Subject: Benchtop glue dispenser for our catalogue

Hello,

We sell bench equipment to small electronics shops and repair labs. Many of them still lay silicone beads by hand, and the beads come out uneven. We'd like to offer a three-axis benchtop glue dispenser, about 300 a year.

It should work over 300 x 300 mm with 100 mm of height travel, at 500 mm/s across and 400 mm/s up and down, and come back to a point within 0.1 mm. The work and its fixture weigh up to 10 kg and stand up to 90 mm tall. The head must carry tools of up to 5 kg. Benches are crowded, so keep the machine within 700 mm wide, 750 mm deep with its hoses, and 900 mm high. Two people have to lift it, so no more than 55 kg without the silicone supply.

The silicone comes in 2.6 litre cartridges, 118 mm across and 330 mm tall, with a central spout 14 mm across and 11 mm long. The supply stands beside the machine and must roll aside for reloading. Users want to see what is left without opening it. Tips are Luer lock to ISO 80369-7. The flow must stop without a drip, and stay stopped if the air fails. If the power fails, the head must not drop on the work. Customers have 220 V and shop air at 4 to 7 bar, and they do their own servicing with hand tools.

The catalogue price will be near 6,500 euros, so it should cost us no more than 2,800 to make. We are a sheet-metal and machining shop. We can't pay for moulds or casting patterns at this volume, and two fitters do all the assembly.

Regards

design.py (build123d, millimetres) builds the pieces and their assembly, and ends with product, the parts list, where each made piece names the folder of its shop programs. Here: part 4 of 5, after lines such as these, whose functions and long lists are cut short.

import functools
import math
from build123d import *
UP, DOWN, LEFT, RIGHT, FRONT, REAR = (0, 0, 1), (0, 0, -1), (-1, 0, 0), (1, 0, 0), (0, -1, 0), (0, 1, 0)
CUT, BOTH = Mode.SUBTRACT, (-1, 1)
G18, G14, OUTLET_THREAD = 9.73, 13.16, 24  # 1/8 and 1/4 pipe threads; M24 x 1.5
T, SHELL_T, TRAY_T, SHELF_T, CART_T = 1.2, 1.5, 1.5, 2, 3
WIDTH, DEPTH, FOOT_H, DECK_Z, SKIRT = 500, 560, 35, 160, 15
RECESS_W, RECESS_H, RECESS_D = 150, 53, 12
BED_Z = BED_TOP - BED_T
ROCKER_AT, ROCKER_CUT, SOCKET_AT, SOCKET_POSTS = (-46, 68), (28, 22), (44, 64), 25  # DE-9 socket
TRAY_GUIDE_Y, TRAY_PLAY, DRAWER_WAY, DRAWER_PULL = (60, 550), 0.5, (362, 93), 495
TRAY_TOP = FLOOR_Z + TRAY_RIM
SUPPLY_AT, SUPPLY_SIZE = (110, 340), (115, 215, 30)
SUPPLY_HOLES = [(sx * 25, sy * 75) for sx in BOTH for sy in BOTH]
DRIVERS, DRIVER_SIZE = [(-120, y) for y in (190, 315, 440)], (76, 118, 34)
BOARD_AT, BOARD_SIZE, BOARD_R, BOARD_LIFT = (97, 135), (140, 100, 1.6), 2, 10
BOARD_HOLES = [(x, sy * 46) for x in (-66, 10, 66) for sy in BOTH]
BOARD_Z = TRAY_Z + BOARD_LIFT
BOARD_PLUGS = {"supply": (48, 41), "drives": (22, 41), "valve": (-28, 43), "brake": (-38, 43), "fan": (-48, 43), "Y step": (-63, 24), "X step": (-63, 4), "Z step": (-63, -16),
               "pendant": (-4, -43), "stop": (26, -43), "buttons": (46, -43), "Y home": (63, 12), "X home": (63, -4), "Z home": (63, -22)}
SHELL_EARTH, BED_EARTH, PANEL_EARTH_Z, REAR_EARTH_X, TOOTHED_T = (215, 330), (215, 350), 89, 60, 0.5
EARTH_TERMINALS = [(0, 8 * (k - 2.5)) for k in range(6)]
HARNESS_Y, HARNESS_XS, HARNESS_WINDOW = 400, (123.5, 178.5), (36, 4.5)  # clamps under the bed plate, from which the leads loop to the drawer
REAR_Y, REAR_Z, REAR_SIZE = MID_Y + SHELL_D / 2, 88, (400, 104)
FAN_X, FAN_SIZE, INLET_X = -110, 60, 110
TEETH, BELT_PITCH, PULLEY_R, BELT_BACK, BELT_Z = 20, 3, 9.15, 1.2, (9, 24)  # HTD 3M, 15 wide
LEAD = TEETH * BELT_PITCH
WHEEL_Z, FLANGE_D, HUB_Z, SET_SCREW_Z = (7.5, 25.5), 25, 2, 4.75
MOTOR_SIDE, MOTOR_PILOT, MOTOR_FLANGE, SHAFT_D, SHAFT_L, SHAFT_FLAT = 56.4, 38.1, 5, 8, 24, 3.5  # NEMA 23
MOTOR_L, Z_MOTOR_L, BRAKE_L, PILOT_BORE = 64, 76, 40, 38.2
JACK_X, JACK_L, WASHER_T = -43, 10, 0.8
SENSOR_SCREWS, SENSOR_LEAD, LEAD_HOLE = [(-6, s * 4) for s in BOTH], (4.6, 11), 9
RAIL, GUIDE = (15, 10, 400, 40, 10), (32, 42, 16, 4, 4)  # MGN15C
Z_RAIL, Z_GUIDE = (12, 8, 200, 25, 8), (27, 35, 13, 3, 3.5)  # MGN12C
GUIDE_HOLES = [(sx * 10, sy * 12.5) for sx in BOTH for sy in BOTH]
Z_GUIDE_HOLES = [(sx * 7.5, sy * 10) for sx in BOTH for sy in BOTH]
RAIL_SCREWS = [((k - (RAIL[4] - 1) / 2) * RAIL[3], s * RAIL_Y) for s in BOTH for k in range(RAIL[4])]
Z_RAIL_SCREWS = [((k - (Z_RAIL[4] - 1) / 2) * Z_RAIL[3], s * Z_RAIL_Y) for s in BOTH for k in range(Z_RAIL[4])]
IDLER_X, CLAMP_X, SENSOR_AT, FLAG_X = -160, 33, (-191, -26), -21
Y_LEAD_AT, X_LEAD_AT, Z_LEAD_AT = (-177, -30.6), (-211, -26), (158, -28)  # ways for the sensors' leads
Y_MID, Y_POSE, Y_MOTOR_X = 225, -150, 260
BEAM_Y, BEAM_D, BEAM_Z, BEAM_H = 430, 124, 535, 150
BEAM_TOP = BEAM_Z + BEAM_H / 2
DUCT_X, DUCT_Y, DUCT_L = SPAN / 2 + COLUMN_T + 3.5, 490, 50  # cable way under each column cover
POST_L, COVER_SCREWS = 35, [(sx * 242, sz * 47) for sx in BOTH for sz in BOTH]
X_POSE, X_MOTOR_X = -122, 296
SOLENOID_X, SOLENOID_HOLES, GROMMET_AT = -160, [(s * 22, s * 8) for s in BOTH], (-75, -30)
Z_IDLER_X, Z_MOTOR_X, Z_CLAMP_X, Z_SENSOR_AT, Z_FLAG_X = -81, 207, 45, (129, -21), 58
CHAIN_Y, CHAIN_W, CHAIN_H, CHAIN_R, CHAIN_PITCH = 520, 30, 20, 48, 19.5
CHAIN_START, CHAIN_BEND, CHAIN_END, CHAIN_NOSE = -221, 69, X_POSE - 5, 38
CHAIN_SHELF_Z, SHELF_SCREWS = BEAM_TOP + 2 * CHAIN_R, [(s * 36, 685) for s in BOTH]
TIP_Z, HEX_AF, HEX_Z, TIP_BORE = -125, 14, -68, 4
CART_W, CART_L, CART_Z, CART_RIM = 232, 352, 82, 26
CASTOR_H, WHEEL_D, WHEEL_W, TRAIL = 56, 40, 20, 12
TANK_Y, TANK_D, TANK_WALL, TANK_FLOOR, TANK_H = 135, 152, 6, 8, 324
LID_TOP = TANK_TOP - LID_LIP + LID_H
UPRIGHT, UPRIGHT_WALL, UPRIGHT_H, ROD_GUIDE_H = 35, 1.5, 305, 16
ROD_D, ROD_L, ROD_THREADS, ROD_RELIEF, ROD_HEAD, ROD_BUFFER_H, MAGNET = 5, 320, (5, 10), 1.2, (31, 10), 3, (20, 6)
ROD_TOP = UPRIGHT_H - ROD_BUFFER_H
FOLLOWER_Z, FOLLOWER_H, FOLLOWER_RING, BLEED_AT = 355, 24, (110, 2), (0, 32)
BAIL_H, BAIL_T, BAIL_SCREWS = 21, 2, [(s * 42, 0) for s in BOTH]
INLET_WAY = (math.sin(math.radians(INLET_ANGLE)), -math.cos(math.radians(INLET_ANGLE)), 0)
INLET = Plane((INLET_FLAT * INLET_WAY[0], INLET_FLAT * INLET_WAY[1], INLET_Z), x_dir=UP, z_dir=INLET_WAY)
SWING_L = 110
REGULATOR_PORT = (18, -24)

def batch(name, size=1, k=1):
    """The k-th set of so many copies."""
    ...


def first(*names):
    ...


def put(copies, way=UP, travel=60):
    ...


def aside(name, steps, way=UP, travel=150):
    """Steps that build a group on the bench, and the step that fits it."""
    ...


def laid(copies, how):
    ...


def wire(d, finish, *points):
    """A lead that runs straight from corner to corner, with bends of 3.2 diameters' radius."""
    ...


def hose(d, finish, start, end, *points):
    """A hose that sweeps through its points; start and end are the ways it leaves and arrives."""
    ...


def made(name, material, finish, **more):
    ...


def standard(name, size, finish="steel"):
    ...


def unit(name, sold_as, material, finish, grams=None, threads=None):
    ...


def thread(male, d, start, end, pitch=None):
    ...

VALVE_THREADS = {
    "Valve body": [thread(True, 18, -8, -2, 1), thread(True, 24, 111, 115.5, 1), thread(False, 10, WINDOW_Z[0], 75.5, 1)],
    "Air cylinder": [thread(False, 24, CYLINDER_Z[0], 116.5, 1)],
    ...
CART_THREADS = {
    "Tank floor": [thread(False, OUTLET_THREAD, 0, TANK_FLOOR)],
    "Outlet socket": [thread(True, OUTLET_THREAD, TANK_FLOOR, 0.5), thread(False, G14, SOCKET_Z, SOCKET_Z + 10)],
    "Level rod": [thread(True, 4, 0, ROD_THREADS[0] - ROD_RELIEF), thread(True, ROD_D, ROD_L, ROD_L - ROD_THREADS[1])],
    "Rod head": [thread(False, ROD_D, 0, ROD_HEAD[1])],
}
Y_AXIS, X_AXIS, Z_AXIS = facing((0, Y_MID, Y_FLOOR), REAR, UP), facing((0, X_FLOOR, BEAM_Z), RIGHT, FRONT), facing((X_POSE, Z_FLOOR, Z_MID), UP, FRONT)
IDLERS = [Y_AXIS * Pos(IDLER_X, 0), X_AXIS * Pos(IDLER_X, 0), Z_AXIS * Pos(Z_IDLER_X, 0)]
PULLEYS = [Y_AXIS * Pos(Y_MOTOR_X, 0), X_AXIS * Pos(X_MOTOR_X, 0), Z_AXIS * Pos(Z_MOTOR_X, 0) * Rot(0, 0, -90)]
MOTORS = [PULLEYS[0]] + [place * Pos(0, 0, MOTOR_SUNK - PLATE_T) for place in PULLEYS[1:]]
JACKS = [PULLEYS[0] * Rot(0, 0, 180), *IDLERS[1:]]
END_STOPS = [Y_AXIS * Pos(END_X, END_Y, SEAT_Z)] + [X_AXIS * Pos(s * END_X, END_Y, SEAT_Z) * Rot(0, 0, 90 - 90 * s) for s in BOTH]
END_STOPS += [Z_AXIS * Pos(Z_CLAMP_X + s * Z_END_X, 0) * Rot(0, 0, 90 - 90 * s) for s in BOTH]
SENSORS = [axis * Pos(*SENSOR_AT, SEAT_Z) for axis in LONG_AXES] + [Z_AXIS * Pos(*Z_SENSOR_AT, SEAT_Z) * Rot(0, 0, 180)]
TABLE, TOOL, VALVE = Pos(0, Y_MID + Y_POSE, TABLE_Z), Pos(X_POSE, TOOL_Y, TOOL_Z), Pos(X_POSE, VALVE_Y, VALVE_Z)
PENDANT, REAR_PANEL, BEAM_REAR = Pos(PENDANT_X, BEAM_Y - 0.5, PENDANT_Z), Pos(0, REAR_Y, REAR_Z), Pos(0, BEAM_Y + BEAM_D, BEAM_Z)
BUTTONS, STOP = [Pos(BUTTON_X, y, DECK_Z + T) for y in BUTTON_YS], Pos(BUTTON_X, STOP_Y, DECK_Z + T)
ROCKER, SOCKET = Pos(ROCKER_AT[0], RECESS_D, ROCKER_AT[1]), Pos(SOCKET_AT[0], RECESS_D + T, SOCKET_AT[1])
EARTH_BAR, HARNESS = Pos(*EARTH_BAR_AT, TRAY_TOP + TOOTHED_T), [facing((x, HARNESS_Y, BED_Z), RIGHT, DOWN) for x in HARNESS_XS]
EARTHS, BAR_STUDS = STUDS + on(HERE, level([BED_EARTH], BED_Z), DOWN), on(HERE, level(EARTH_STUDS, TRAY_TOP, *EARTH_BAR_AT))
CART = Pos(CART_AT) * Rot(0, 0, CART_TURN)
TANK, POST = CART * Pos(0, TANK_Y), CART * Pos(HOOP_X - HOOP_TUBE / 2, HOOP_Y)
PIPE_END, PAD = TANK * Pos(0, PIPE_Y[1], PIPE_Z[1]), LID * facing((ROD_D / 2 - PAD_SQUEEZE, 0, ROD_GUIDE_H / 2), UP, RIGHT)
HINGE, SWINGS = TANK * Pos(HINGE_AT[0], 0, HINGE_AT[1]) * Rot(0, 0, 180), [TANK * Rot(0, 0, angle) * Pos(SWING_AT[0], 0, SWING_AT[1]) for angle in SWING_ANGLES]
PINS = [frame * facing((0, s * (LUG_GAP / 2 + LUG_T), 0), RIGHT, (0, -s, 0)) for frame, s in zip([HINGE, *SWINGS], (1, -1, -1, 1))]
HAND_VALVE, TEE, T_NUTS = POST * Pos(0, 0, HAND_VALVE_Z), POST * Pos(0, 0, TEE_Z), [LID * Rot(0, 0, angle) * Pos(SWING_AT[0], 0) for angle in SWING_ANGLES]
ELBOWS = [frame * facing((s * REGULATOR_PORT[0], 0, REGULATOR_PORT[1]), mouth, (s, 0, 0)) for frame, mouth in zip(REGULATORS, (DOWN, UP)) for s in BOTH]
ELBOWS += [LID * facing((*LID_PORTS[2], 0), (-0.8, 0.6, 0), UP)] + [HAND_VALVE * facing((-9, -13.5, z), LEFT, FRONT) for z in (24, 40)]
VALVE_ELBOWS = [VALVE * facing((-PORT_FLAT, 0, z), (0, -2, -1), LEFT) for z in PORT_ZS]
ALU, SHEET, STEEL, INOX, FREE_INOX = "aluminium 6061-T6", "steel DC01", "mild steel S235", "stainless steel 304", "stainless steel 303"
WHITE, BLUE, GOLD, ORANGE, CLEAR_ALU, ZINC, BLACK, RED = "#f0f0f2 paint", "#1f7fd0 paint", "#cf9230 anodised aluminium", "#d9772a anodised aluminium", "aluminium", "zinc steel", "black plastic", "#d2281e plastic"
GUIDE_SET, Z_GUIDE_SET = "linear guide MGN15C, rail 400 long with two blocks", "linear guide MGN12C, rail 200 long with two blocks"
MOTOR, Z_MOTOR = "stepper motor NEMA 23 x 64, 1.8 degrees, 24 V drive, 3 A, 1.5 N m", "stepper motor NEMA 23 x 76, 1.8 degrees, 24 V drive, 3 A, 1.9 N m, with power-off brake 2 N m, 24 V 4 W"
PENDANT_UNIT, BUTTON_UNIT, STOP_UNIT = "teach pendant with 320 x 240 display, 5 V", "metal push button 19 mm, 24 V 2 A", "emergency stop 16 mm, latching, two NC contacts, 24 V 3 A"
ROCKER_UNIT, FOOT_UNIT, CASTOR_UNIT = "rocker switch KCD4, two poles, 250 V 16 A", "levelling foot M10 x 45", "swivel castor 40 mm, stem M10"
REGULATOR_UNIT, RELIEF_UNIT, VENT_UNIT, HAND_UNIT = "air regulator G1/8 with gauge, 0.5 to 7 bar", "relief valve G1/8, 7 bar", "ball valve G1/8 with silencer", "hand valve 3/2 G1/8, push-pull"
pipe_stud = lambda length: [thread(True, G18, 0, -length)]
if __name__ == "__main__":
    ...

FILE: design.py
    pieces = dict([
        *[made(name, SHEET, WHITE) for name in ("Base shell", "Panel bracket", "Tray guide", "Rear panel", "Column cover", "Front cover", "Rear cover", "Beam cap", "End cover", "Motor box", "Pendant holder", "Hood", "Hood side", "Platform")],
        *[made(name, SHEET, BLUE) for name in ("Front panel", "Button plate")],
        made("Tray", "galvanised steel DX51D", ZINC),
        *[made(name, SHEET, ZINC) for name in ("Chain shelf", "Upright cap", "Regulator bracket", "Follower bail")],
        *[made(name, INOX, "stainless steel") for name in ("Deck", "Cover strip", "Belt guard", "Z guard", "Home flag", "Belt jaw", "Outlet pipe")],
        *[made(name, ALU, CLEAR_ALU) for name in ("Bed plate", "Leg", "Tensioner", "Jack block", "End stop", "Belt clamp", "Motor bracket", "Saddle", "Strip block", "Beam core", "X carriage", "Back plate", "Z slide", "Rod guide")],
        *[made(name, ALU, GOLD) for name in ("Table", "Tool adapter", "Tool plate", "Valve clamp", "Tip guide")],
        made("Column", ALU, "#c07a3e anodised aluminium"),
        made("Idler pin", "alloy steel 42CrMo4", "blackened steel"),
        made("Hinge pin", "alloy steel 42CrMo4", ZINC),
        made("Motion board", "FR4", "green plastic"),
        *[made(name, "spring steel", "steel") for name in ("Balance spring", "Closing spring")],
        *[made(name, ALU, ORANGE, threads=VALVE_THREADS[name]) for name in ("Valve body", "Outlet cap")],
        made("Air cylinder", ALU, CLEAR_ALU, threads=VALVE_THREADS["Air cylinder"]),
        *[made(name, FREE_INOX, "stainless steel", threads=VALVE_THREADS[name]) for name in ("Piston", "Stem", "Stem head", "Tip adapter", "Gland nut")],
        *[made(name, "PTFE", "white plastic") for name in ("Valve seat", "Seal housing", "Seal washer")],
        *[made(name, STEEL, WHITE) for name in ("Castor boss", "Outrigger", "Outrigger boss", "Left post", "Right post", "Hoop bar", "Strut", "Hose rest", "Centring rib", "Tank tube", "Hinge lug", "Lid stop", "Clamp lug", "Lid", "Lid ear", "Lid fork", "T-nut", "T-bar")],
        made("Tank floor", STEEL, WHITE, threads=CART_THREADS["Tank floor"]),
        made("Outlet socket", FREE_INOX, "stainless steel", threads=CART_THREADS["Outlet socket"]),
        made("Level rod", INOX, "stainless steel", threads=CART_THREADS["Level rod"]),
        made("Rod head", "acetal (POM)", "white plastic", threads=CART_THREADS["Rod head"]),
        made("Upright", STEEL, ZINC),
        made("Follower", "acetal (POM)", "white plastic"),

        *[standard(name, f"ISO4762 M{size}", "blackened steel") for name, size in (
            ("Leg screw", "6x16"), ("Rail screw", "3x12"), ("Z rail screw", "3x10"), ("Guide screw", "3x10"), ("Motor screw", "4x10"), ("Tensioner screw", "4x12"), ("Jack screw", "3x25"),
            ("Clamp screw", "4x14"), ("End stop screw", "4x14"), ("Sensor screw", "3x8"), ("Bracket screw", "5x14"), ("Block screw", "4x20"), ("Column screw", "8x25"), ("Core screw", "8x25"), ("Arm screw", "5x25"), ("Adapter screw", "4x16"))],
        *[standard(name, f"ISO4762 M{size}") for name, size in (
            ("Table screw", "5x16"), ("Tool screw", "5x10"), ("Solenoid screw", "3x25"), ("Rod guide screw", "4x16"), ("Hand valve screw", "3x25"), ("Tee screw", "3x16"))],
        *[standard(name, "ISO7380 M3x6") for name in ("Board screw", "Panel screw", "Flag screw", "Beam screw", "Cap screw", "End screw", "Hood screw", "Guard screw", "Z guard screw", "Chain screw")],
        *[standard(name, "ISO7380 M3x8") for name in ("Deck screw", "Driver screw", "Inlet screw")],
        *[standard(name, "ISO7380 M4x8") for name in ("Tray screw", "Rear screw", "Strip screw", "Column cover screw", "Front cover screw", "Shelf screw", "Upright screw", "Earth screw")],
        *[standard(name, size) for name, size in (
            ("Supply screw", "ISO7380 M4x6"), ("Fan screw", "ISO7380 M4x20"), ("Jaw screw", "ISO7380 M3x12"), ("Valve clamp screw", "ISO7380 M4x16"), ("Tip guide screw", "ISO7380 M3x16"),
            ("Harness screw", "ISO7380 M3x12"), ("Bail screw", "ISO7380 M4x12"), ("Bracket washer", "ISO7089 M5"),
            ("Tank bolt", "ISO4017 M8x20"), ("Tensioner washer", "ISO7089 M4"), ("Tank nut", "ISO4032 M8"), ("Foot nut", "ISO4035 M10"), ("Fan nut", "ISO4032 M4"), ("Earth nut", "ISO4032 M4"), ("Stem nut", "ISO4032 M3"),
            ("Clinch nut M3", "CLINCH M3"), ("Clinch nut M4", "CLINCH M4"), ("Standoff", "STANDOFF M3x10"), ("Earth stud", "STUD M4x12"), ("Column dowel", "ISO2338 6x16"), ("Dowel", "ISO2338 6x12"),
            ("Bearing inner ring", "BEARING 695"), ("Bearing outer ring", "BEARING 695"), ("Idler clip", "DIN6799 3.2"), ("Pin clip", "DIN6799 8"))],
        *[standard(name, size, "blackened steel") for name, size in (("Pulley screw", "ISO4026 M3x5"), ("Valve set screw", "ISO4026 M5x6"), ("Tip set screw", "ISO4026 M3x4"), ("Pad screw", "ISO4026 M4x8"))],
        standard("Bleed washer", "NYLON M6", "white plastic"),
        standard("Rod buffer", "FOOT 12x3", "black rubber"),
        *[(name, {"bought": f"ORING {size}", "material": f"rubber {compound}", "finish": "black rubber"}) for name, size, compound in (
            ("Cylinder ring", "17x2", "NBR"), ("Piston ring", "16x2", "NBR"), ("Piston rod ring", "8x1.5", "NBR"), ("Stem ring", "4x1.5", "FKM"), ("Lid seal", "143x4", "NBR"), ("Nozzle seal", "14x2", "FKM"), ("Follower seal", "110x2", "FKM"), ("Rod seal", "5x2", "NBR"))],

        unit("Rail", GUIDE_SET, "steel", "steel", 420),
        unit("Guide block", GUIDE_SET, "steel", "steel", 59, [thread(False, 3, (*p, GUIDE[2]), (*p, GUIDE[2] - GUIDE[4])) for p in GUIDE_HOLES]),
        unit("Z rail", Z_GUIDE_SET, "steel", "steel", 130),
        unit("Z guide block", Z_GUIDE_SET, "steel", "steel", 34, [thread(False, 3, (*p, Z_GUIDE[2]), (*p, Z_GUIDE[2] - Z_GUIDE[4])) for p in Z_GUIDE_HOLES]),
        unit("Motor", MOTOR, "steel", "blackened steel", 640),
        unit("Rotor", MOTOR, "steel", "steel", 240),
        unit("Z motor", Z_MOTOR, "steel", "blackened steel", 1150),
        unit("Z rotor", Z_MOTOR, "steel", "steel", 310),
        unit("Pulley", "timing pulley HTD 3M, 20 teeth, 15 wide, bore 8", "aluminium", CLEAR_ALU, 13, [thread(False, 3, (9 * x, 9 * y, SET_SCREW_Z), (4 * x, 4 * y, SET_SCREW_Z)) for x, y, _ in (RIGHT, REAR)]),
        unit("Idler", "toothed idler pulley HTD 3M, 20 teeth, 15 wide, for two 695 bearings", "aluminium", CLEAR_ALU),
        *[unit(f"{axis} belt", f"open-ended timing belt HTD 3M, 15 wide, steel cord, cut {2 * centres + LEAD} long", "TPU", "black rubber")
          for axis, centres in (("Y", Y_MOTOR_X - IDLER_X), ("X", X_MOTOR_X - IDLER_X), ("Z", Z_MOTOR_X - Z_IDLER_X))],
        unit("Bearing spacer", "spacer sleeve 5.1 x 7 x 8", "steel", "steel"),
        unit("Buffer", "polyurethane buffer 10 x 10, 90 Shore A, with stud M4", "TPU", "black rubber", None, [thread(True, 4, 0, -7)]),
        unit("Home sensor", "slotted photo sensor, NPN, 24 V 20 mA", "plastic", BLACK, 2),
        unit("Upper anchor", "spring anchor M4 x 36", "steel", "steel", None, [thread(True, 4, 0, -7)]),
        unit("Lower anchor", "spring anchor M4 x 13", "steel", "steel", None, [thread(True, 4, 0, -7)]),
        unit("Cover post", "hexagon spacer M4 x 35", "brass", "brass", None, [thread(True, 4, 0, -7), thread(False, 4, POST_L, POST_L - 10)]),
        unit("Drag chain", "drag chain 15 x 24, R48, with end brackets and tie combs", "PA6", "#202022 plastic", 140),
        unit("Foot", FOOT_UNIT, "steel", ZINC, 110, [thread(True, 10, 21, 60)]),
        unit("Foot pad", FOOT_UNIT, "rubber", "black rubber"),
        unit("Power supply", "enclosed power supply 230 V to 24 V, 14.6 A, 350 W", "aluminium", CLEAR_ALU, 760, [thread(False, 4, (*p, 0), (*p, 5.5)) for p in SUPPLY_HOLES]),
        unit("Stepper driver", "stepper driver DM542, 24 V, 4.2 A peak", "aluminium", BLACK, 230),
        unit("Earth lug", "ring terminal M4 for one earth wire", "brass", "brass"),
        unit("Earth bar", "earth terminal bar, six ways, 1.5 to 4 mm2", "brass", "brass"),
        unit("Harness clamp", "flat cable clamp, 36 wide", "PA6", BLACK),
        unit("Toothed washer", "toothed lock washer DIN 6797 A 4.3", "steel", ZINC),
        unit("Mains switch", ROCKER_UNIT, "plastic", BLACK, 12),
        unit("Rocker", ROCKER_UNIT, "plastic", RED, 2),
        unit("Pendant socket", "D-sub socket DE-9", "steel", "steel", 9, [thread(False, 3, (s * SOCKET_POSTS / 2, 0, 0), (s * SOCKET_POSTS / 2, 4, 0)) for s in BOTH]),
        unit("Socket post", "D-sub jack post M3", "brass", "nickel", None, [thread(True, 3, 0, -5)]),
        unit("Fan", "fan 60 x 15, 24 V 2 W", "plastic", BLACK, 30),
        unit("Mains inlet", "mains inlet IEC C14 with 4 A fuse and filter, 250 V", "plastic", BLACK, 65),
        unit("Run button", BUTTON_UNIT, "stainless steel", "stainless steel", 18, [thread(True, 19, 0, -20, 1)]),
        unit("Button cap", BUTTON_UNIT, "stainless steel", "stainless steel", 3),
        unit("Button nut", "panel nut M19 x 1", "brass", "nickel", None, [thread(False, 19, 0, 3, 1)]),
        unit("Stop switch", STOP_UNIT, "plastic", "#f0b020 plastic", 12, [thread(True, 16, 0, -16, 1)]),
        unit("Stop mushroom", STOP_UNIT, "plastic", RED, 6),
        unit("Stop nut", "panel nut M16 x 1", "plastic", BLACK, None, [thread(False, 16, 0, 4, 1)]),
        unit("Pendant front", PENDANT_UNIT, "plastic", "#1c1c1e plastic", 190),
        unit("Pendant back", PENDANT_UNIT, "plastic", "#e8701c plastic", 170),
        unit("Pendant display", PENDANT_UNIT, "glass", "#0a0d10 plastic", 13),
        unit("Pendant keys", PENDANT_UNIT, "plastic", "#c9d3dc plastic", 10),
        unit("Solenoid valve", "solenoid valve 5/2 with 6 mm fittings, 24 V 3 W", "aluminium", CLEAR_ALU, 130),
        unit("Grommet", "rubber grommet 6 x 10", "rubber", "black rubber"),
        unit("Slot grommet", "edge grommet for a 26 x 20 slot", "rubber", "black rubber"),
        unit("Cable tie", "cable tie 3 x 200", "PA6", "white plastic"),
        unit("Luer nipple", "male Luer-lock nipple with stud M6", "stainless steel", "stainless steel", None, [thread(True, 6, HEX_Z, HEX_Z + 6)]),
        unit("Tip", "tapered dispensing tip 18 G, Luer lock", "PP", "#93a5ad plastic"),
        unit("Valve elbow", "push-in elbow M5, 6 mm tube", "plastic", BLACK, 4, [thread(True, 5, 0, -3)]),
        unit("Air elbow", "push-in elbow G1/8, 6 mm tube", "plastic", BLACK, 7, pipe_stud(7)),
        unit("Fluid elbow", "hose elbow with taper stud R1/8 and ferrule, 15 mm hose", "stainless steel", "stainless steel", 32, pipe_stud(6.5)),
        unit("Outlet elbow", "compression elbow with taper stud R1/4, 14 mm tube", "stainless steel", "stainless steel", None, [thread(True, G14, 0, 9)]),
        unit("Socket seal", "bonded sealing washer M24", "stainless steel", "stainless steel"),
        unit("Bleed screw", "knurled screw DIN 653 M6 x 25", "stainless steel", "stainless steel", None, [thread(True, 6, 0, -25)]),
        unit("Rod magnet", "pot magnet 20 x 6, tapped M4, 60 N on 2 mm steel", "steel", "nickel", None, [thread(False, 4, 0, MAGNET[1])]),
        unit("Brake pad", "polyurethane cord 3.2, 90 Shore A, cut 5 long", "TPU", "black rubber"),
        unit("Hose coupling", "compression coupling, 14 mm tube to 15 mm hose with ferrule", "stainless steel", "stainless steel"),
        unit("Rod knob", "shouldered knob with stud M4", "steel", ZINC, None, [thread(True, 4, 0, -7)]),
        unit("Castor fork", CASTOR_UNIT, "steel", "blackened steel", 95, [thread(True, 10, CASTOR_H, CASTOR_H + 15)]),
        unit("Castor wheel", CASTOR_UNIT, "plastic", "#28282a plastic", 28),
        unit("Swing bolt", "eye bolt DIN 444 M10 x 110", "steel", WHITE, None, [thread(True, 10, SWING_L, 60)]),
        unit("Cartridge", "silicone cartridge 2.6 litres", "HDPE", "white plastic"),
        unit("Regulator", REGULATOR_UNIT, "aluminium", "#8d8a80 paint", 110, [thread(True, 24, 0, 9, 1.5)] + [thread(False, G18, (s * REGULATOR_PORT[0], 0, REGULATOR_PORT[1]), (s * (REGULATOR_PORT[0] - 8), 0, REGULATOR_PORT[1])) for s in BOTH]),
        unit("Regulator knob", REGULATOR_UNIT, "plastic", BLACK, 6),
        unit("Regulator nut", "panel nut M24 x 1.5", "brass", "nickel", None, [thread(False, 24, 0, 6, 1.5)]),
        unit("Relief valve", RELIEF_UNIT, "brass", "brass", None, pipe_stud(8)),
        unit("Relief cap", RELIEF_UNIT, "plastic", "#ea4420 plastic"),
        unit("Relief ring", RELIEF_UNIT, "steel", "steel"),
        unit("Vent valve", VENT_UNIT, "brass", "brass", None, pipe_stud(8)),
        unit("Vent lever", VENT_UNIT, "plastic", RED),
        unit("Hand valve", HAND_UNIT, "aluminium", "#8d8a80 paint", 80, [thread(False, G18, (-9, -13.5, z), (-9, -5.5, z)) for z in (24, 40)]),
        unit("Hand valve knob", HAND_UNIT, "plastic", BLACK),
        unit("Air tee", "push-in tee, 6 mm tube, with mounting eye", "plastic", BLACK),
    ])

    AXES = ("Y", "X", "Z")
    motors, rotors = ["Motor-1", "Motor-2", "Z motor-1"], ["Rotor-1", "Rotor-2", "Z rotor-1"]
    rails, blocks = [batch("Rail", 2, 1), batch("Rail", 2, 2), batch("Z rail", 2)], [batch("Guide block", 4, 1), batch("Guide block", 4, 2), batch("Z guide block", 4)]
    rail_screws = [batch("Rail screw", len(RAIL_SCREWS), 1), batch("Rail screw", len(RAIL_SCREWS), 2), batch("Z rail screw", len(Z_RAIL_SCREWS))]
    cars = first("Saddle", "X carriage", "Z slide")
    end_stops, end_screws = ([batch(name, 5 * size)[size * a:size * b] for a, b in ((0, 1), (1, 3), (3, 5))] for name, size in (("End stop", 1), ("End stop screw", 2)))

    def sets(k, **counts):
        return [copy for name, size in counts.items() for copy in batch(name.replace("_", " "), size, k)]

    def riding(k):
        """What travels on the rails of axis k."""
        return [cars[k - 1], *blocks[k - 1], *sets(k, Guide_screw=16, Belt_clamp=1, Belt_jaw=1, Jaw_screw=4, Clamp_screw=2, Home_flag=1, Flag_screw=2)]

    bodies = {
        "frame": [],
        "table": riding(1) + sets(1, Table=1, Table_screw=4),
        "head": riding(2) + rails[2] + rail_screws[2] + batch("Dowel", 2, 2) + batch("Clinch nut M3", 2, 8) + batch("Chain screw", 2, 2) + end_stops[2] + end_screws[2]
        + sets(1, Arm_screw=4, Back_plate=1, Z_guard=1, Z_guard_screw=2, Chain_shelf=1, Shelf_screw=2, Hood=1, Hood_side=2, Hood_screw=4, Upper_anchor=1, Z_motor=1, Balance_spring=1)
        + sets(3, Buffer=2, Motor_screw=4, Tensioner=1, Jack_block=1, Tensioner_washer=4, Tensioner_screw=4, Jack_screw=1, Idler_pin=1, Bearing_inner_ring=2, Bearing_spacer=1, Idler_clip=1, Home_sensor=1, Sensor_screw=2) + ["Z belt-1"],
        "slide": riding(3) + sets(1, Lower_anchor=1, Tool_adapter=1, Adapter_screw=4, Tool_plate=1, Tool_screw=2, Valve_clamp=1, Valve_clamp_screw=2, Valve_set_screw=1, Tip_guide=1, Tip_guide_screw=2,
                                  Tip_set_screw=1, Cable_tie=1, Valve_body=1, Air_cylinder=1, Cylinder_ring=1, Valve_seat=1, Seal_housing=2, Stem_ring=2, Seal_washer=1, Gland_nut=1, Outlet_cap=1,
                                  Tip_adapter=1, Luer_nipple=1, Tip=1, Closing_spring=1, Valve_elbow=2, Fluid_elbow=1),
        "stem": first("Piston", "Piston ring", "Piston rod ring", "Stem", "Stem head", "Stem nut"),
        "follower": sets(1, Follower=1, Follower_seal=1, Follower_bail=1, Bail_screw=2, Bleed_washer=1, Bleed_screw=1),
        "lid": sets(1, Lid=1, Lid_ear=2, Lid_fork=6, Lid_seal=1, Rod_seal=1, Rod_guide=1, Rod_guide_screw=2, Brake_pad=1, Pad_screw=1, Rod_buffer=1, Upright=1, Upright_screw=1, Upright_cap=1, Regulator_bracket=1,
                    Regulator=2, Regulator_knob=2, Regulator_nut=2, Air_elbow=5, Relief_valve=1, Relief_cap=1, Relief_ring=1, Vent_valve=1, Vent_lever=1),
        "level rod": first("Level rod", "Rod magnet", "Rod head", "Rod knob"),
        **{f"swing bolt {k}": batch("Swing bolt", 1, k) for k in (1, 2, 3)},
        **{f"T-nut {k}": batch("T-nut", 1, k) + batch("T-bar", 1, k) for k in (1, 2, 3)},
        **{f"{axis} rotor": [rotors[k], *sets(k + 1, Pulley=1, Pulley_screw=2)] for k, axis in enumerate(AXES)},
        **{f"{axis} idler": sets(k + 1, Idler=1, Bearing_outer_ring=2) for k, axis in enumerate(AXES)},
    }

    def joined(copies, to, how):
        return [[copy, to, how] for copy in copies]

    joins = [
        *joined(batch("Clinch nut M3", 6) + batch("Standoff", len(BOARD_HOLES)) + batch("Clinch nut M4", 2) + ["Earth stud-4", "Earth stud-5"], "Tray-1", "press"),
        *joined(batch("Clinch nut M3", 2, 4), "Panel bracket-1", "press"),
        ["Earth stud-1", "Front panel-1", "press"],
        ["Earth stud-2", "Rear panel-1", "press"],
        *joined(batch("Clinch nut M4", 6)[2:] + ["Earth stud-3"], "Base shell-1", "press"),
        *joined(batch("Clinch nut M3", 2, 5), "Rear panel-1", "press"),
        *joined(batch("Clinch nut M3", 2, 6) + batch("Clinch nut M3", 2, 7), "Rear cover-1", "press"),
        *joined(batch("Clinch nut M3", 2, 8), "Chain shelf-1", "press"),
        *joined(batch("Column dowel", 2), "Bed plate-1", "press"),
        *joined(batch("Dowel", 2, 1), "Beam core-1", "press"),
        *joined(batch("Dowel", 2, 2), "X carriage-1", "press"),
        *[[f"Idler pin-{k}", f"Tensioner-{k}", "press"] for k in (1, 2, 3)],
        *[join for k in (1, 2, 3) for join in joined(batch("Bearing outer ring", 2, k), f"Idler-{k}", "press")],
        ["Mains switch-1", "Front panel-1", "snap"],
        ["Tip-1", "Luer nipple-1", "press"],  # a half turn of its lugs draws it onto the cone
        ["Lid seal-1", "Lid-1", "press"],  # 1 mm larger than its groove
        ["Cartridge-1", "Tank floor-1", "rests"],  # between the ribs; the nozzle seal grips its spout from the side, and needs no load
        *joined(first("Hose coupling", "Outlet elbow"), "Outlet pipe-1", "crimp"),  # their olives bite the pipe; the nuts come undone
        ["Rod buffer-1", "Upright cap-1", "glue"],  # self-adhesive
        ["Stem head-1", "Stem-1", "glue"],  # these two come out as one, once the stem nut is slackened
        ["Cable tie-1", "Tool plate-1", "linked"],
        *[[shell, holder, "rests"] for shell in first("Pendant front", "Pendant back") for holder in batch("Pendant holder", 2)],
        # Spot welds
        *joined(batch("Pendant holder", 2), "Motor box-1", "weld"),
        *joined(first("Panel bracket") + batch("Tray guide", 2), "Base shell-1", "weld"),
        # TIG seams, ground flush where they show
        *joined(batch("Hood side", 2), "Hood-1", "weld"),
        *joined(batch("Castor boss", 2) + batch("Outrigger", 2) + batch("Strut", 2) + first("Left post", "Right post"), "Platform-1", "weld"),
        *[[f"Outrigger boss-{k}", f"Outrigger-{k}", "weld"] for k in (1, 2)],
        *joined(first("Hoop bar", "Strut", "Hose rest"), "Left post-1", "weld"),
        *joined(["Hoop bar-1", "Strut-2"], "Right post-1", "weld"),
        *joined(first("Tank tube") + batch("Centring rib", 3), "Tank floor-1", "weld"),
        *joined(batch("Clamp lug", 6) + first("Hinge lug"), "Tank tube-1", "weld"),
        ["Lid stop-1", "Hinge lug-1", "weld"],
        *joined(batch("Lid ear", 2) + batch("Lid fork", 6), "Lid-1", "weld"),
        *joined(first("Upright cap", "Regulator bracket"), "Upright-1", "weld"),
        *[[f"T-bar-{k}", f"T-nut-{k}", "weld"] for k in (1, 2, 3)],
    ]

    def way(frame, direction):
        return [round(v, 4) for v in (frame * Pos(direction)).position - frame.position]

    def point(frame, *local):
        return tuple(round(v, 2) for v in (frame * Pos(*local)).position)

    def drive_steps(k):
        """Motor, idler, belt, rails, end stops and home sensor of axis k, on their plate."""
        frame, under = IDLERS[k - 1], k == 1
        out, behind, flank = way(frame, UP), way(frame, DOWN), way(frame, REAR)
        inner, outer, jaw_screws = batch("Bearing inner ring", 2, k), batch("Bearing outer ring", 2, k), batch("Jaw screw", 4, k)
        return [
            *aside(f"motor {k}", [put([motors[k - 1], rotors[k - 1]]), put(batch("Pulley", 1, k), out, 30), *[put([screw], way(PULLEYS[k - 1], side), 10) for screw, side in zip(batch("Pulley screw", 2, k), (RIGHT, REAR))]], behind, 50),
            put(batch("Motor screw", 4, k), behind, 70),
            *aside(f"idler {k}", [
                put(batch("Tensioner", 1, k)), put(batch("Idler pin", 1, k), out, 10),
                *aside(f"wheel {k}", [put(batch("Idler", 1, k)), put([inner[0], outer[0]], behind, 8), put(batch("Bearing spacer", 1, k), out, 20), put([inner[1], outer[1]], out, 10)], out, 25),
                put(batch("Idler clip", 1, k), way(frame, LEFT), 10)], behind if under else out, 45),
            put(batch("Jack block", 1, k), behind if under else out, 25), put(batch("Tensioner washer", 4, k), behind if under else out, 10),
            put(batch("Tensioner screw", 4, k), behind if under else out, 25), put(batch("Jack screw", 1, k), way(JACKS[k - 1], LEFT), 26),
            *aside(f"clamp {k}", [put(batch("Belt clamp", 1, k)), put(batch("Belt jaw", 1, k), flank, 10), put(jaw_screws[::2], flank, 15)], out, 40),
            laid(first(f"{AXES[k - 1]} belt"), "threaded"),  # round both wheels; its ends drop in behind the loose jaw, and the jack screw sets 50 N a strand
            put(jaw_screws[1::2], flank, 15),
            put(rails[k - 1], out, 40), put(rail_screws[k - 1], out, 20),
            put(blocks[k - 1][1::2], way(frame, LEFT), 180), put(blocks[k - 1][::2], way(frame, LEFT), 120),
            put(end_stops[k - 1] + batch("Home sensor", 1, k), out, 30), put(end_screws[k - 1] + batch("Sensor screw", 2, k), out, 20),
            *[put([f"Buffer-{n + 2}"], way(place, LEFT), 9) for n, place in enumerate(END_STOPS) if f"End stop-{n + 1}" in end_stops[k - 1]],
        ]

    def car_steps(k, *more):
        """The carriage of axis k takes its flag on the bench, and goes on its blocks and belt clamp."""
        frame = IDLERS[k - 1]
        out, behind = way(frame, UP), way(frame, DOWN)
        return [
            *aside(f"carriage {k}", [put([cars[k - 1]]), *more, put(batch("Home flag", 1, k), behind, 15), put(batch("Flag screw", 2, k), behind, 15)], out, 60),
            put(sets(k, Guide_screw=16, Clamp_screw=2), out, 20),
        ]

    def earth_steps(k, inside):
        """The washer's teeth lie on the sheet, where it is masked from the coat, and the lug on them."""
        return [put(batch("Earth stud", 1, k), [-v for v in inside], 15), *[put(batch(name, 1, k), inside, 15) for name in ("Toothed washer", "Earth lug", "Earth nut")]]

    C_LEFT, C_RIGHT, C_FRONT, C_REAR = (way(CART, w) for w in (LEFT, RIGHT, FRONT, REAR))
    order = [
        put("Bed plate"), put(batch("Leg", 4), DOWN, 20), put(batch("Leg screw", 4), UP, 25), put(batch("Column dowel", 2), UP, 20),
        put(["Toothed washer-4"], DOWN, 5), put(["Earth lug-4"], DOWN, 5), put("Earth screw", DOWN, 10), put(batch("Harness clamp", 2), DOWN, 10), put(batch("Harness screw", 4), DOWN, 15),
        put("Motor bracket", DOWN, 20), put(batch("Bracket washer", 4), DOWN, 5), put(batch("Bracket screw", 4), DOWN, 20), *drive_steps(1),
        *aside("deck", [
            put("Deck"), put("Button plate", UP, 10), *[put(sets(k, Run_button=1, Button_cap=1), UP, 40) for k in (1, 2, 3)], put(first("Stop switch", "Stop mushroom"), UP, 40),
            put(batch("Button nut", 3) + first("Stop nut"), DOWN, 35)], UP, 60),
        put(batch("Deck screw", 6), UP, 15), put(batch("Strip block", 2), UP, 30), put(batch("Block screw", 4), DOWN, 25), put("Buffer", REAR, 9),
        put(batch("Belt guard", 2), UP, 15), put(batch("Guard screw", 2, 1), LEFT, 10), put(batch("Guard screw", 2, 2), RIGHT, 10), *car_steps(1),
        put("Cover strip", UP, 40), put(batch("Strip screw", 2, 1), FRONT, 12), put(batch("Strip screw", 2, 2), REAR, 12), put("Table", UP, 20), put(batch("Table screw", 4), UP, 25),

        put(batch("Column", 2), UP, 30), put(batch("Column screw", 8), DOWN, 30),
        *aside("beam", [put("Beam core"), put(batch("Dowel", 2, 1), REAR, 15), *drive_steps(2), *car_steps(2, put(batch("Dowel", 2, 2), FRONT, 10))], FRONT, 130),
        put(batch("Core screw", 8), FRONT, 35), put(batch("Cover post", 4), FRONT, 12),
        put("Column cover", LEFT, 35), put(["Column cover-2"], RIGHT, 35), put(batch("Column cover screw", 4, 1), FRONT, 12), put(batch("Column cover screw", 4, 2), REAR, 12),
        *aside("Z unit", [
            put("Back plate"), *drive_steps(3), put("Upper anchor", FRONT, 12),
            *car_steps(3, put("Tool adapter", FRONT, 15), put(batch("Adapter screw", 4), REAR, 22), put("Lower anchor", FRONT, 12)), put("Balance spring", FRONT, 20),
            put("Z guard", DOWN, 10), put(batch("Z guard screw", 2), DOWN, 10)], FRONT, 140),
        put(batch("Arm screw", 4), REAR, 35), put("Front cover", LEFT, WIDTH + 10), put(batch("Front cover screw", 4), FRONT, 12),
        *aside("rear cover", [
            put("Rear cover"), put(batch("Clinch nut M3", 2, 6), DOWN, 8), put(batch("Clinch nut M3", 2, 7), FRONT, 8), put("Grommet", REAR, 8), put("Slot grommet", UP, 8), put("Solenoid valve", REAR, 10),
            put(batch("Solenoid screw", 2), REAR, 30)], REAR, 120),
        put("End cover", LEFT, 10), put(batch("End screw", 2), LEFT, 10), put(batch("Beam cap", 2), UP, 10), put(batch("Cap screw", 4), UP, 10),
        *aside("motor box", [put("Motor box"), put(batch("Pendant holder", 2), FRONT, 10)], RIGHT, 100),
        put(batch("Beam screw", 4, 1), DOWN, 10), put(batch("Beam screw", 4, 2), UP, 10),
        {"group": "chain", "steps": [put("Chain shelf"), put(batch("Clinch nut M3", 2, 8), DOWN, 8), put("Drag chain", REAR, 40), put(batch("Chain screw", 2, 2), UP, 25)]},
        {"put": ["@chain"], "path": [[0, 0, 2], [0, 140, 0]]}, put(batch("Shelf screw", 2), REAR, 12), put(batch("Chain screw", 2, 1), UP, 25),
        *aside("hood", [put("Hood"), put("Hood side", LEFT, 10), put(["Hood side-2"], RIGHT, 10)], UP, 380),
        put(batch("Hood screw", 2, 1), LEFT, 10), put(batch("Hood screw", 2, 2), RIGHT, 10),

        *aside("tool", [put("Tool plate"), put(first("Valve clamp", "Tip guide"), FRONT, 10), put(batch("Valve clamp screw", 2) + batch("Tip guide screw", 2), REAR, 20)], FRONT, 20),
        put(batch("Tool screw", 2), FRONT, 16),
        *aside("valve", [
            put("Valve body"), put("Seal housing", UP, 65), put("Stem ring", UP, 60), put(["Seal housing-2"], UP, 60), put(["Stem ring-2"], UP, 55), put("Seal washer", UP, 55),
            {"put": first("Gland nut"), "path": [[0, 0, 9], [0, -30, 0]]}, put("Valve seat", DOWN, 10), put("Cylinder ring", UP, 10), put("Closing spring", UP, 10),
            *aside("piston", [put("Piston"), put("Piston rod ring", DOWN, 20), put("Piston ring", UP, 10)], UP, 30), put("Stem nut", FRONT, 25),
            *aside("stem", [put("Stem"), put("Stem head", DOWN, 10)], DOWN, 125), put("Air cylinder", UP, 35), put("Outlet cap", DOWN, 28), put("Tip adapter", DOWN, 12), put("Luer nipple", DOWN, 10),
            put(batch("Valve elbow", 2), LEFT, 8), put("Fluid elbow", INLET_WAY, 10)], UP, 150),
        put(first("Valve set screw", "Tip set screw"), FRONT, 10), put("Tip", DOWN, 12), laid(first("Cable tie"), "tied"),

        *aside("base", [
            put("Base shell"), put(batch("Clinch nut M4", 6)[2:], FRONT, 8), put(first("Panel bracket") + batch("Tray guide", 2), UP, 10), put(batch("Clinch nut M3", 2, 4), REAR, 8), *earth_steps(3, UP),
            *aside("front panel", [put("Front panel"), *earth_steps(1, REAR), put(first("Mains switch", "Rocker"), FRONT, 40), put("Pendant socket", REAR, 12), put(batch("Socket post", 2), FRONT, 8)], UP, 120),
            put(batch("Panel screw", 2), FRONT, 10)], DOWN, 125),
        *[step for k in (1, 2, 3, 4) for step in aside(f"foot {k}", [put(sets(k, Foot=1, Foot_pad=1)), put(batch("Foot nut", 1, k), UP, 35)], DOWN, 30)],
        *aside("drawer", [
            put("Tray"), put(batch("Clinch nut M3", 6) + batch("Standoff", len(BOARD_HOLES)) + ["Earth stud-4", "Earth stud-5"], DOWN, 15), put(batch("Clinch nut M4", 2), FRONT, 8),
            put(batch("Toothed washer", 2, 3), UP, 15), put("Earth bar", UP, 15), put(["Earth nut-4", "Earth nut-5"], UP, 15),
            put(first("Power supply", "Motion board") + batch("Stepper driver", 3), UP, 20), put(batch("Supply screw", 4), DOWN, 10), put(batch("Driver screw", 6) + batch("Board screw", len(BOARD_HOLES)), UP, 15),
            *aside("rear panel", [
                put("Rear panel"), *earth_steps(2, FRONT), put(batch("Clinch nut M3", 2, 5) + first("Fan"), FRONT, 10), put(batch("Fan screw", 4) + first("Mains inlet"), REAR, 50),
                put(batch("Fan nut", 4), FRONT, 8), put(batch("Inlet screw", 2), REAR, 12)], REAR, 55),
            put(batch("Tray screw", 2), REAR, 12)], REAR, DRAWER_PULL),  # the leads are plugged in while it lies behind the base
        put(batch("Rear screw", 4), REAR, 12),
        put(first("Pendant front", "Pendant back", "Pendant display", "Pendant keys"), UP, 110),

        *aside("cart", [
            put("Platform"), put(batch("Castor boss", 2), DOWN, 30), put(batch("Outrigger", 2), UP, 20), put(batch("Outrigger boss", 2), DOWN, 30), put(first("Left post", "Right post"), UP, 20), put("Hoop bar", UP, 30), put(batch("Strut", 2), C_FRONT, 15), put("Hose rest", C_FRONT, 15),
            *[put(sets(k, Castor_fork=1, Castor_wheel=1), DOWN, 20) for k in (1, 2, 3, 4)],
            put(first("Hand valve", "Hand valve knob"), C_LEFT, 15), put("Air tee", C_LEFT, 15), put(batch("Hand valve screw", 2) + first("Tee screw"), C_LEFT, 30), put(["Air elbow-6", "Air elbow-7"], C_FRONT, 10),
            *aside("tank", [put("Tank floor"), put(batch("Centring rib", 3), UP, 10), put("Tank tube", UP, 70), put("Hinge lug", C_LEFT, 15), put("Lid stop", UP, 10), *[put(batch("Clamp lug", 2, k), way(place, RIGHT), 15) for k, place in enumerate(SWINGS, 1)]], UP, 90),
            put(["Tank bolt-1", "Tank bolt-3"], UP, 350), {"put": ["Tank bolt-2"], "path": [[0, 0, 25], way(CART, (80, 0, 0))]}, put(batch("Tank nut", 3), DOWN, 15),
            *aside("socket", [put("Outlet socket"), put("Nozzle seal", UP, 10), put("Socket seal", UP, 12)], DOWN, 15), put("Outlet elbow", DOWN, 12),
            {"put": first("Outlet pipe"), "path": [way(CART, (0, 17, 0)), [0, 0, -210]]}, put("Hose coupling", UP, 20),
            *aside("pack", [put("Cartridge"), *aside("follower", [
                put("Follower"), put("Follower seal", UP, 20), put(first("Follower bail", "Bleed washer"), UP, 10), put(batch("Bail screw", 2) + first("Bleed screw"), UP, 28)], UP, 70)], UP, 340),
            *aside("lid", [
                put("Lid"), put(batch("Lid ear", 2), C_LEFT, 15), *[put(batch("Lid fork", 2, k), way(place, RIGHT), 15) for k, place in enumerate(T_NUTS, 1)], put("Lid seal", DOWN, 15), put("Rod seal", UP, 10), put("Rod guide", UP, 10), put(batch("Rod guide screw", 2), UP, 25),
                put(first("Relief valve", "Relief cap", "Relief ring"), UP, 15), put(first("Vent valve", "Vent lever"), UP, 15), put(["Air elbow-5"], UP, 15),
                put("Level rod", UP, 40), put("Rod magnet", DOWN, 8), put("Rod head", UP, 12), put("Brake pad", C_RIGHT, 16), put("Pad screw", C_RIGHT, 12)], UP, 80),
            *[put(batch("Swing bolt", 1, k), way(place, RIGHT), 35) for k, place in enumerate(SWINGS, 1)],
            *[put(batch("Hinge pin", 1, k), way(place, DOWN), 35) for k, place in enumerate(PINS, 1)], *[put(batch("Pin clip", 1, k), way(place, LEFT), 15) for k, place in enumerate(PINS, 1)],
            *[step for k, place in enumerate(T_NUTS, 1) for step in aside(f"handle {k}", [put(batch("T-nut", 1, k)), put(batch("T-bar", 1, k), way(place * Rot(0, 0, -20), RIGHT), 60)], UP, 30)],
            *aside("upright", [
                put("Upright"), put("Upright cap", UP, 10), put("Rod buffer", DOWN, UPRIGHT_H), put("Regulator bracket", C_REAR, 10), *[put(sets(k, Regulator=1, Regulator_knob=1), DOWN, 30) for k in (1, 2)], put(batch("Regulator nut", 2), UP, 28),
                put(["Air elbow-1", "Air elbow-3"], C_LEFT, 10), put(["Air elbow-2", "Air elbow-4"], C_RIGHT, 10)], UP, 310),
            put("Upright screw", C_FRONT, 12), put("Rod knob", C_LEFT, 25)], LEFT, 100),
    ]

    def plug(name, along=0):
        x, y = BOARD_PLUGS[name]
        return BOARD_AT[0] + x + along, BOARD_AT[1] + y, BOARD_Z + BOARD_SIZE[2]

    def rising(name, z, along=0):
        """A lead that leaves its plug on the board and rises to z."""
        x, y, top = plug(name, along)
        return (x, y, top), (x, y, z)

    def from_terminal(name, along, y):
        x, middle, top = plug(name, along)
        return (x, middle + 5, top + 4.5), (x, y, top + 4.5)

    def to_driver(axis, y, x):
        """The last run into a driver's plug: y = -24 signals, 13 supply, 33 motor."""
        (middle, row), z = DRIVERS[2 - AXES.index(axis)], TRAY_TOP + 19
        return (x, row + y, z), (middle + DRIVER_SIZE[0] / 2 + 10, row + y, z)

    def to_supply(k, y):
        """The last run to terminal k: 4 live, 3 neutral, 2 earth, 1 to -1 minus, -2 to -4 plus."""
        x, z = SUPPLY_AT[0] + 9.5 * k, TRAY_TOP + 15
        return (x, y, z), (x, SUPPLY_AT[1] - SUPPLY_SIZE[1] / 2 + 2, z)

    def from_lug(k, side):
        """The first run from earth lug k, to one side."""
        middle = Vector(point(EARTHS[k - 1], 0, 0, TOOTHED_T + WASHER_T))
        return tuple(middle + Vector(side) * 4.5), tuple(middle + Vector(side) * 17)

    def to_bar(k, x):
        """The last run into terminal k of the earth bar."""
        middle, y, z = point(EARTH_BAR, *EARTH_TERMINALS[k], 4.5)
        return (x, y, z), (middle, y, z)

    def earth(*points):
        return wire(2.6, "#7aa82a rubber", *points)

    def signal_lane(k):
        return HARNESS_XS[0] + 4.5 * (k - 3)

    def mains_lane(k):
        return HARNESS_XS[1] + 3.5 * (k - 3)

    def service_loop(x, y, low):
        """From y back under the bed plate, through its clamp and down; the lead then runs forward again, which lets the drawer come right out."""
        top = BED_Z - HARNESS_WINDOW[1] / 2
        return (x, y, top), (x, HARNESS_Y + 30, top), (x, HARNESS_Y + 30, low)

    def to_rear(k, y, end):
        """Mains lane k: through its service loop, and back along the drawer as far as end."""
        x = mains_lane(k)
        return *service_loop(x, y, 110), (x, 170, 110), (x, 170, REAR_Z), (x, end, REAR_Z)

    def mains(pole, finish):
        """One pole: switch to inlet, and switch to supply."""
        x, k = INLET_X + 7 * pole, (pole + 1) // 2
        tab = lambda row, y: (point(ROCKER, 6 * pole, 31, 5 * row), point(ROCKER, 6 * pole, y - RECESS_D, 5 * row))
        return [wire(2.6, finish, *tab(1, 67 - 5 * k), *to_rear(2 + k, 67 - 5 * k, 495 + 6 * k), (x, 495 + 6 * k, REAR_Z), (x, INLET_END, REAR_Z)),
                wire(2.6, finish, *tab(-1, 77 - 5 * k), *service_loop(mains_lane(k), 77 - 5 * k, 110), (mains_lane(k), 221 - 6 * k, 110), *to_supply(3 + k, 221 - 6 * k))]

    def from_deck(place, depth, k, name, along):
        """A switch's lead: across to signal lane k, through its service loop and down into its plug."""
        x, y, z = point(place, 0, 0, -depth)
        return (x, y, z), (x, y, 118), (signal_lane(k), y, 118), *service_loop(signal_lane(k), y, 100), *rising(name, 100, along)[::-1]

    def to_left(name, z, y):
        """A lead that crosses the drawer low enough to pass under the Y motor."""
        return *rising(name, z), (-35, y, z)

    def up_left(y, z, bore_y):
        """Across the base, up the duct of the left column and through its bore into the beam."""
        return (-190, y, z), (-DUCT_X, y, z), (-DUCT_X, y, 440), (-DUCT_X - 3.5, bore_y, 495), (-DUCT_X - 3.5, bore_y, BEAM_Z + 3)

    def through_chain(cable, y):
        """Carries a cable's first part on through the drag chain, into its last part on the head."""
        low, r = BEAM_TOP + CHAIN_H / 2, CHAIN_R - 0.6
        bend = [["frame" if a < 90 else "head", [round(CHAIN_BEND + r * math.sin(math.radians(a)), 2), y, round(low + CHAIN_R - r * math.cos(math.radians(a)), 2)],
                 [round(math.cos(math.radians(a)), 3), 0, round(math.sin(math.radians(a)), 3)]] for a in (0, 60, 120, 180)]
        return {**cable[0], "through": cable[0]["through"] + bend + cable[1]["through"]}

    def mouth(elbow):
        """Where a tube sits in a push-in elbow, and the way it leaves."""
        reach = 9 if elbow in VALVE_ELBOWS else 11
        return point(elbow, 10, 0, reach), point(elbow, 24, 0, reach)

    def on_cart(*points):
        return [point(TANK, *p) for p in points]

    def air(finish, *points):
        """A 6 mm air tube; its first two and last two points are straight runs in the fittings."""
        ends = [Vector(p) for p in points if not isinstance(p, str)]
        tube = hose(6, finish, (ends[1] - ends[0]).normalized(), (ends[-1] - ends[-2]).normalized(), *points)
        tube["through"][1][2], tube["through"][-2][2] = tube["through"][0][2], tube["through"][-1][2]
        return tube

    GREY, LEAD_BLACK, MILKY = "#55585c rubber", "black rubber", "#dcdde0 plastic"
    INLET_END, CHAIN_LOW, CHAIN_HIGH = REAR_Y + T - 45, BEAM_TOP + CHAIN_H / 2, CHAIN_SHELF_Z + CHAIN_H / 2
    SOLENOID, FEED = BEAM_REAR * Pos(SOLENOID_X, 9), VALVE * INLET.location
    Y_LEAD, X_LEAD, Z_LEAD = point(Y_AXIS, *Y_LEAD_AT, 0), point(X_AXIS, *X_LEAD_AT, 0), point(Z_AXIS, *Z_LEAD_AT, 0)
    sensor_ends = [point(frame, x, side * SENSOR_LEAD[0], SENSOR_LEAD[1]) for frame, x, side in zip(SENSORS, (3, -3, -3), (-1, 1, 1))]
    motor_ends = [point(MOTORS[0], -MOTOR_SIDE / 2 - 6, 0, 7 - MOTOR_L), point(MOTORS[1], -MOTOR_SIDE / 2 - 6, 0, 7 - MOTOR_L), point(MOTORS[2], -MOTOR_SIDE / 2 - 3, -8, 7 - Z_MOTOR_L)]
    brake_end, ROWS = point(MOTORS[2], -MOTOR_SIDE / 2 - 3, -5, 9.5 - Z_MOTOR_L - BRAKE_L), [y for _, y in reversed(DRIVERS)]

    # Rails: 220 V AC, 3.4 A at most: inlet with 4 A fuse and filter, two-pole rocker switch, supply.
    #        Earth, one wire to a terminal: from the inlet to the bar on the tray, and from the bar to supply, rear panel, front panel, shell and bed plate.
    #        24 V, 14.6 A from the supply to the board (plug-in fuse 10 A): fan, home sensors, converters and stop circuit (fuse 1.1 A), and through two relays in series the drives (3 x 2 A).
    #        5 V, 1 A and 3.3 V, 0.2 A from the board's converters: step signals, pendant, processor.
    # The first relay charges the drivers through 10 ohms (2.4 A), and the second bridges that resistor; at each start the processor sees from the drives' voltage that both have opened.
    # X, Y and Z motor (3 A a phase): one DM542 driver each (4.2 A peak), with a supply pair from "drives", a step cable from the board and a 4 x 0.75 motor cable.
    # Z brake (0.17 A): "brake". Solenoid valve (0.13 A): "valve"; both behind a 0.5 A fuse. Home sensors: "X home", "Y home", "Z home", three cores each. Fan (0.1 A): "fan". Run buttons: "buttons".
    # Stop button: "stop", the only five-way plug, with a pair for each contact. The first feeds both relays' coils, the brake and the solenoid, and the processor reads it; the second feeds the drivers' step inputs.
    # So pressing it cuts the drives twice over, closes the Z brake, and drops the solenoid, whose rest position feeds the lower port; without air the closing spring shuts the valve.
    cables = [
        *mains(1, "#6b3f20 rubber"), *mains(-1, "#2858b8 rubber"),
        earth((INLET_X, INLET_END, REAR_Z + 8), (*to_bar(1, INLET_X)[0][:2], REAR_Z + 8), *to_bar(1, INLET_X)),
        earth(*to_supply(2, 224)[::-1], (129, 208, 52), (173, 208, 52), *to_bar(0, 173)),
        earth(*from_lug(2, DOWN), *to_bar(5, REAR_EARTH_X)),
        earth(*from_lug(1, RIGHT), (60, 22, 92), *to_rear(4, 42, 466), *to_bar(2, mains_lane(4))),
        earth(*from_lug(3, FRONT), (SHELL_EARTH[0], 300, 60), *to_rear(5, 300, 474), *to_bar(3, mains_lane(5))),
        earth(*from_lug(4, LEFT)[:1], *to_rear(6, BED_EARTH[1], 482), *to_bar(4, mains_lane(6))),
        wire(3, "#c02018 rubber", *from_terminal("supply", 2.5, 194), (136, 204, 78), (100, 204, 78), *to_supply(-3, 220)),
        wire(3, LEAD_BLACK, *from_terminal("supply", -2.5, 190), (134, 196, 70), (112, 213, 70), *to_supply(-1, 223)),
        *[wire(4, GREY, *from_terminal("drives", 4.2 - 4.2 * k, 210 - 7 * k), (x, 210 - 7 * k, 61), (x, 250, 50), (x, ROWS[k] - 35, 50), *to_driver(axis, 13, x)) for k, (axis, x) in enumerate((("Y", -36), ("X", -41)))],
        wire(4, GREY, *from_terminal("drives", -4.2, 196), (-30, 196, 61), *to_driver("Z", 13, -58)),
        *[wire(3, GREY, *rising(f"{axis} step", 69), (x, plug(f"{axis} step")[1], 69), (x, 190, 50), (x, ROWS[k] - 60, 50), *to_driver(axis, -24, x)) for k, (axis, x) in enumerate((("Y", -47), ("X", -52)))],
        wire(3, GREY, *rising("Z step", 69), (-60, plug("Z step")[1], 69), *to_driver("Z", -24, -60)),
        wire(5, LEAD_BLACK, *to_driver("Y", 33, -44)[::-1], (-44, ROWS[0] + 33, 100), (-44, 230, 100), (0, 230, motor_ends[0][2]), motor_ends[0]),
        wire(5, LEAD_BLACK, *to_driver("X", 33, -54)[::-1], (-54, ROWS[1] + 33, 98), (-54, 260, 98), (-54, 260, 131), (-54, 543, 131), (120, 543, 131), (180, 505, 116), (DUCT_X, 505, 116), (DUCT_X, 505, 465),
             (DUCT_X + 2, motor_ends[1][1], 497), (DUCT_X + 2, *motor_ends[1][1:]), motor_ends[1]),
        through_chain([
            wire(5, LEAD_BLACK, *to_driver("Z", 33, -54)[::-1], (-54, 223, 122), (-190, 223, 122), *up_left(502, 122, 517), (-203, 517, BEAM_Z + 3), (-203, 516, CHAIN_LOW), (-160, 516, CHAIN_LOW)),
            wire(5, LEAD_BLACK, "head", (CHAIN_END + 20, 516, CHAIN_HIGH), (CHAIN_END - 14, 516, CHAIN_HIGH), (*motor_ends[2][:2], CHAIN_HIGH + 8), motor_ends[2])], 516),
        through_chain([
            wire(3, LEAD_BLACK, *to_left("brake", 69, 172), (-176, 172, 114), (-176, 489, 114), (-DUCT_X, 489, 114), (-DUCT_X, 489, 430), (2 - DUCT_X, 489, 462), (2 - DUCT_X, 520, 502), (1 - DUCT_X, 520, BEAM_Z - 3), (-192, 524, BEAM_Z - 3),
                 (-192, 527.5, CHAIN_LOW), (-160, 527.5, CHAIN_LOW)),
            wire(3, LEAD_BLACK, "head", (CHAIN_END + 20, 527.5, CHAIN_HIGH), (CHAIN_END - 4, 527.5, CHAIN_HIGH), (*brake_end[:2], CHAIN_HIGH), brake_end)], 527.5),
        wire(3, GREY, sensor_ends[0], (*Y_LEAD[:2], sensor_ends[0][2]), (*Y_LEAD[:2], 135), (signal_lane(6), 110, 135), *service_loop(signal_lane(6), 145, 100), *rising("Y home", 100)[::-1]),
        wire(3, GREY, *to_left("X home", 75, 131), (-196, 131, 128), (-196, 495, 128), *up_left(495, 128, 512)[1:], (X_LEAD[0], 512, BEAM_Z + 3), (X_LEAD[0], 500, X_LEAD[2]), (X_LEAD[0], sensor_ends[1][1], X_LEAD[2]), sensor_ends[1]),
        through_chain([
            wire(3, GREY, *to_left("Z home", 75, 113), (-186, 113, 133), *up_left(508, 133, 522), (-198, 522, BEAM_Z + 3), (-198, 522, CHAIN_LOW), (-160, 523, CHAIN_LOW)),
            wire(3, GREY, "head", (CHAIN_END + 20, 523, CHAIN_HIGH), (-161, 523, CHAIN_HIGH), (-161, 450, CHAIN_HIGH - 2), (Z_LEAD[0], 450, Z_LEAD[2]), (Z_LEAD[0], sensor_ends[2][1], Z_LEAD[2]), sensor_ends[2])], 523),
        wire(3, LEAD_BLACK, *to_left("valve", 74, 184), (-182, 184, 138), *up_left(512, 138, 526), (-208, 526, BEAM_Z + 3), point(BEAM_REAR, GROMMET_AT[0], -26, GROMMET_AT[1]),
             point(BEAM_REAR, GROMMET_AT[0], 13, GROMMET_AT[1]), point(BEAM_REAR, GROMMET_AT[0], 13, 0), point(SOLENOID, 70, 2, 0)),
        wire(2.5, LEAD_BLACK, *rising("fan", 67), (44, 230, 67), (44, 530, 67), (FAN_X + 28, 530, 74), (FAN_X + 28, REAR_Y - 15, 74)),
        wire(4, GREY, point(SOCKET, 0, 12, 0), point(SOCKET, 0, 34, 0), *service_loop(signal_lane(0), 47, 100), *rising("pendant", 100)[::-1]),
        *[wire(3, GREY, *from_deck(STOP * Pos(0, 3 * s), 30, k, "stop", 3.75 * s)) for k, s in ((1, -1), (2, 1))],
        *[wire(3, GREY, *from_deck(place, 32, 3 + k, "buttons", 5 * (k - 1))) for k, place in enumerate(BUTTONS)],

        # Silicone: from the tank's outlet pipe, over the hoop and the beam, to the valve
        hose(15, MILKY, UP, DOWN, point(PIPE_END, 0, 0, 26), *on_cart((55, 108, 439)), (-412, 345, 539), (-423, 345, 662), (-445, 355, 722), (-473, 395, 729), (-485, 440, 687), (-437, 505, 612),
             (-364, 560, 561), (-254, 600, 527), (-103, 612, 552), (-32, 600, 620), "head", (7, 567, 712), (-9, 495, 746), (-45, 400, 704), "slide", (-68, 318, 630), (-89, 285, 548),
             point(FEED, 60, 0, 17), point(FEED, 13, 0, 17)),
        # The hoses hang in loops behind the beam, which give the head its travel and let the lid open.
        # Air: the shop's line enters the tee; one branch goes through hand valve and regulator to the tank, the other through its regulator to the solenoid valve. Both regulators are fed on their left
        air(MILKY, point(TEE, -6, -9, 12), point(TEE, -6, -9, 26), *on_cart((66, 132, 290), (30, 124, 330)), *mouth(ELBOWS[5])[::-1]),
        air(MILKY, *mouth(ELBOWS[6]), *on_cart((-40, 124, 390), (-112, 95, 470)), "lid", *on_cart((-124, 62, 530), (-100, 46, 562), (-66, 40, 556)), *mouth(ELBOWS[2])[::-1]),
        air(MILKY, "lid", *mouth(ELBOWS[3]), *on_cart((6, 52, 580), (-20, 80, 606), (-58, 92, 570), (-84, 96, 500), (-76, 84, 452)), *mouth(ELBOWS[4])[::-1]),
        air(MILKY, point(TEE, -6, -9, -12), point(TEE, -6, -9, -26), *on_cart((58, 132, 130), (0, 124, 140), (-70, 112, 250), (-115, 100, 427)), "lid", *on_cart((-127, 82, 518), (-109, 68, 581), (-74, 52, 630)), *mouth(ELBOWS[0])[::-1]),
        air(LEAD_BLACK, "lid", *mouth(ELBOWS[1]), "frame", (-447, 335, 608), (-408, 372, 558), (-402, 414, 590), (-440, 450, 655), (-440, 520, 630), (-380, 560, 580), (-254, 588, 520), (-228, 640, 498), (-186, 656, 480), (-163, 622, 470), (-160, 585, 470),
            point(SOLENOID, 0, 0, -42), point(SOLENOID, 0, 0, -20)),
        *[air(finish, point(SOLENOID, x, 0, 20), point(SOLENOID, x, 0, 36), (x - 152, 586, 593), (x - 134, 618, 572), (-108, 636 + d, 515), (-76, 644 + d, 486), (-44, 640 + d, 540), (-45, 616 + d, 630), "head", (-8 - d, 560, 714), (-30 - d, 480, 746), "slide", (-56 - d, 385, 680 - d),
              (-68, 308 - d, 606), (-86 - d, 264, 530), (-108, 236 + d, 476 + 2 * d), (-130, 232, 459 + 2 * d), *mouth(elbow)[::-1])
          for finish, x, d, elbow in ((LEAD_BLACK, 8, 0, VALVE_ELBOWS[0]), (MILKY, -8, 7, VALVE_ELBOWS[1]))],
    ]

    def hinge(name, carrier, frame):
        return {"name": name, "type": "hinge", "on": carrier, "moves": name, "at": point(frame, 0, 0, BELT_Z[0]), "axis": way(frame, UP)}

    def running(newton_metres):
        """Belt force from a motor's torque."""
        return round(newton_metres * 2000 * math.pi / LEAD)

    def bead(x, y):
        return {"move": {"X": x, "Y": y}, "seconds": 0.6, "steady": True}

    CARRIERS = ("frame", "frame", "head")
    FULL, EMPTY = FOLLOWER_Z + FOLLOWER_H + BAIL_H - (LID_TOP + ROD_TOP - ROD_L + ROD_THREADS[0] - MAGNET[1]), FOLLOWER_Z - CART_Z - TANK_FLOOR - 5
    LOOSENED, SWUNG, LID_OPEN = {f"T-nut {k}": 3 * 360 for k in (1, 2, 3)}, (-1.3, 175.7), 73.9
    product = {
        "name": "TFT-331 three-axis silicone dispenser",
        "yearly": 300,
        "pieces": pieces,
        "bodies": bodies,
        "joins": joins,
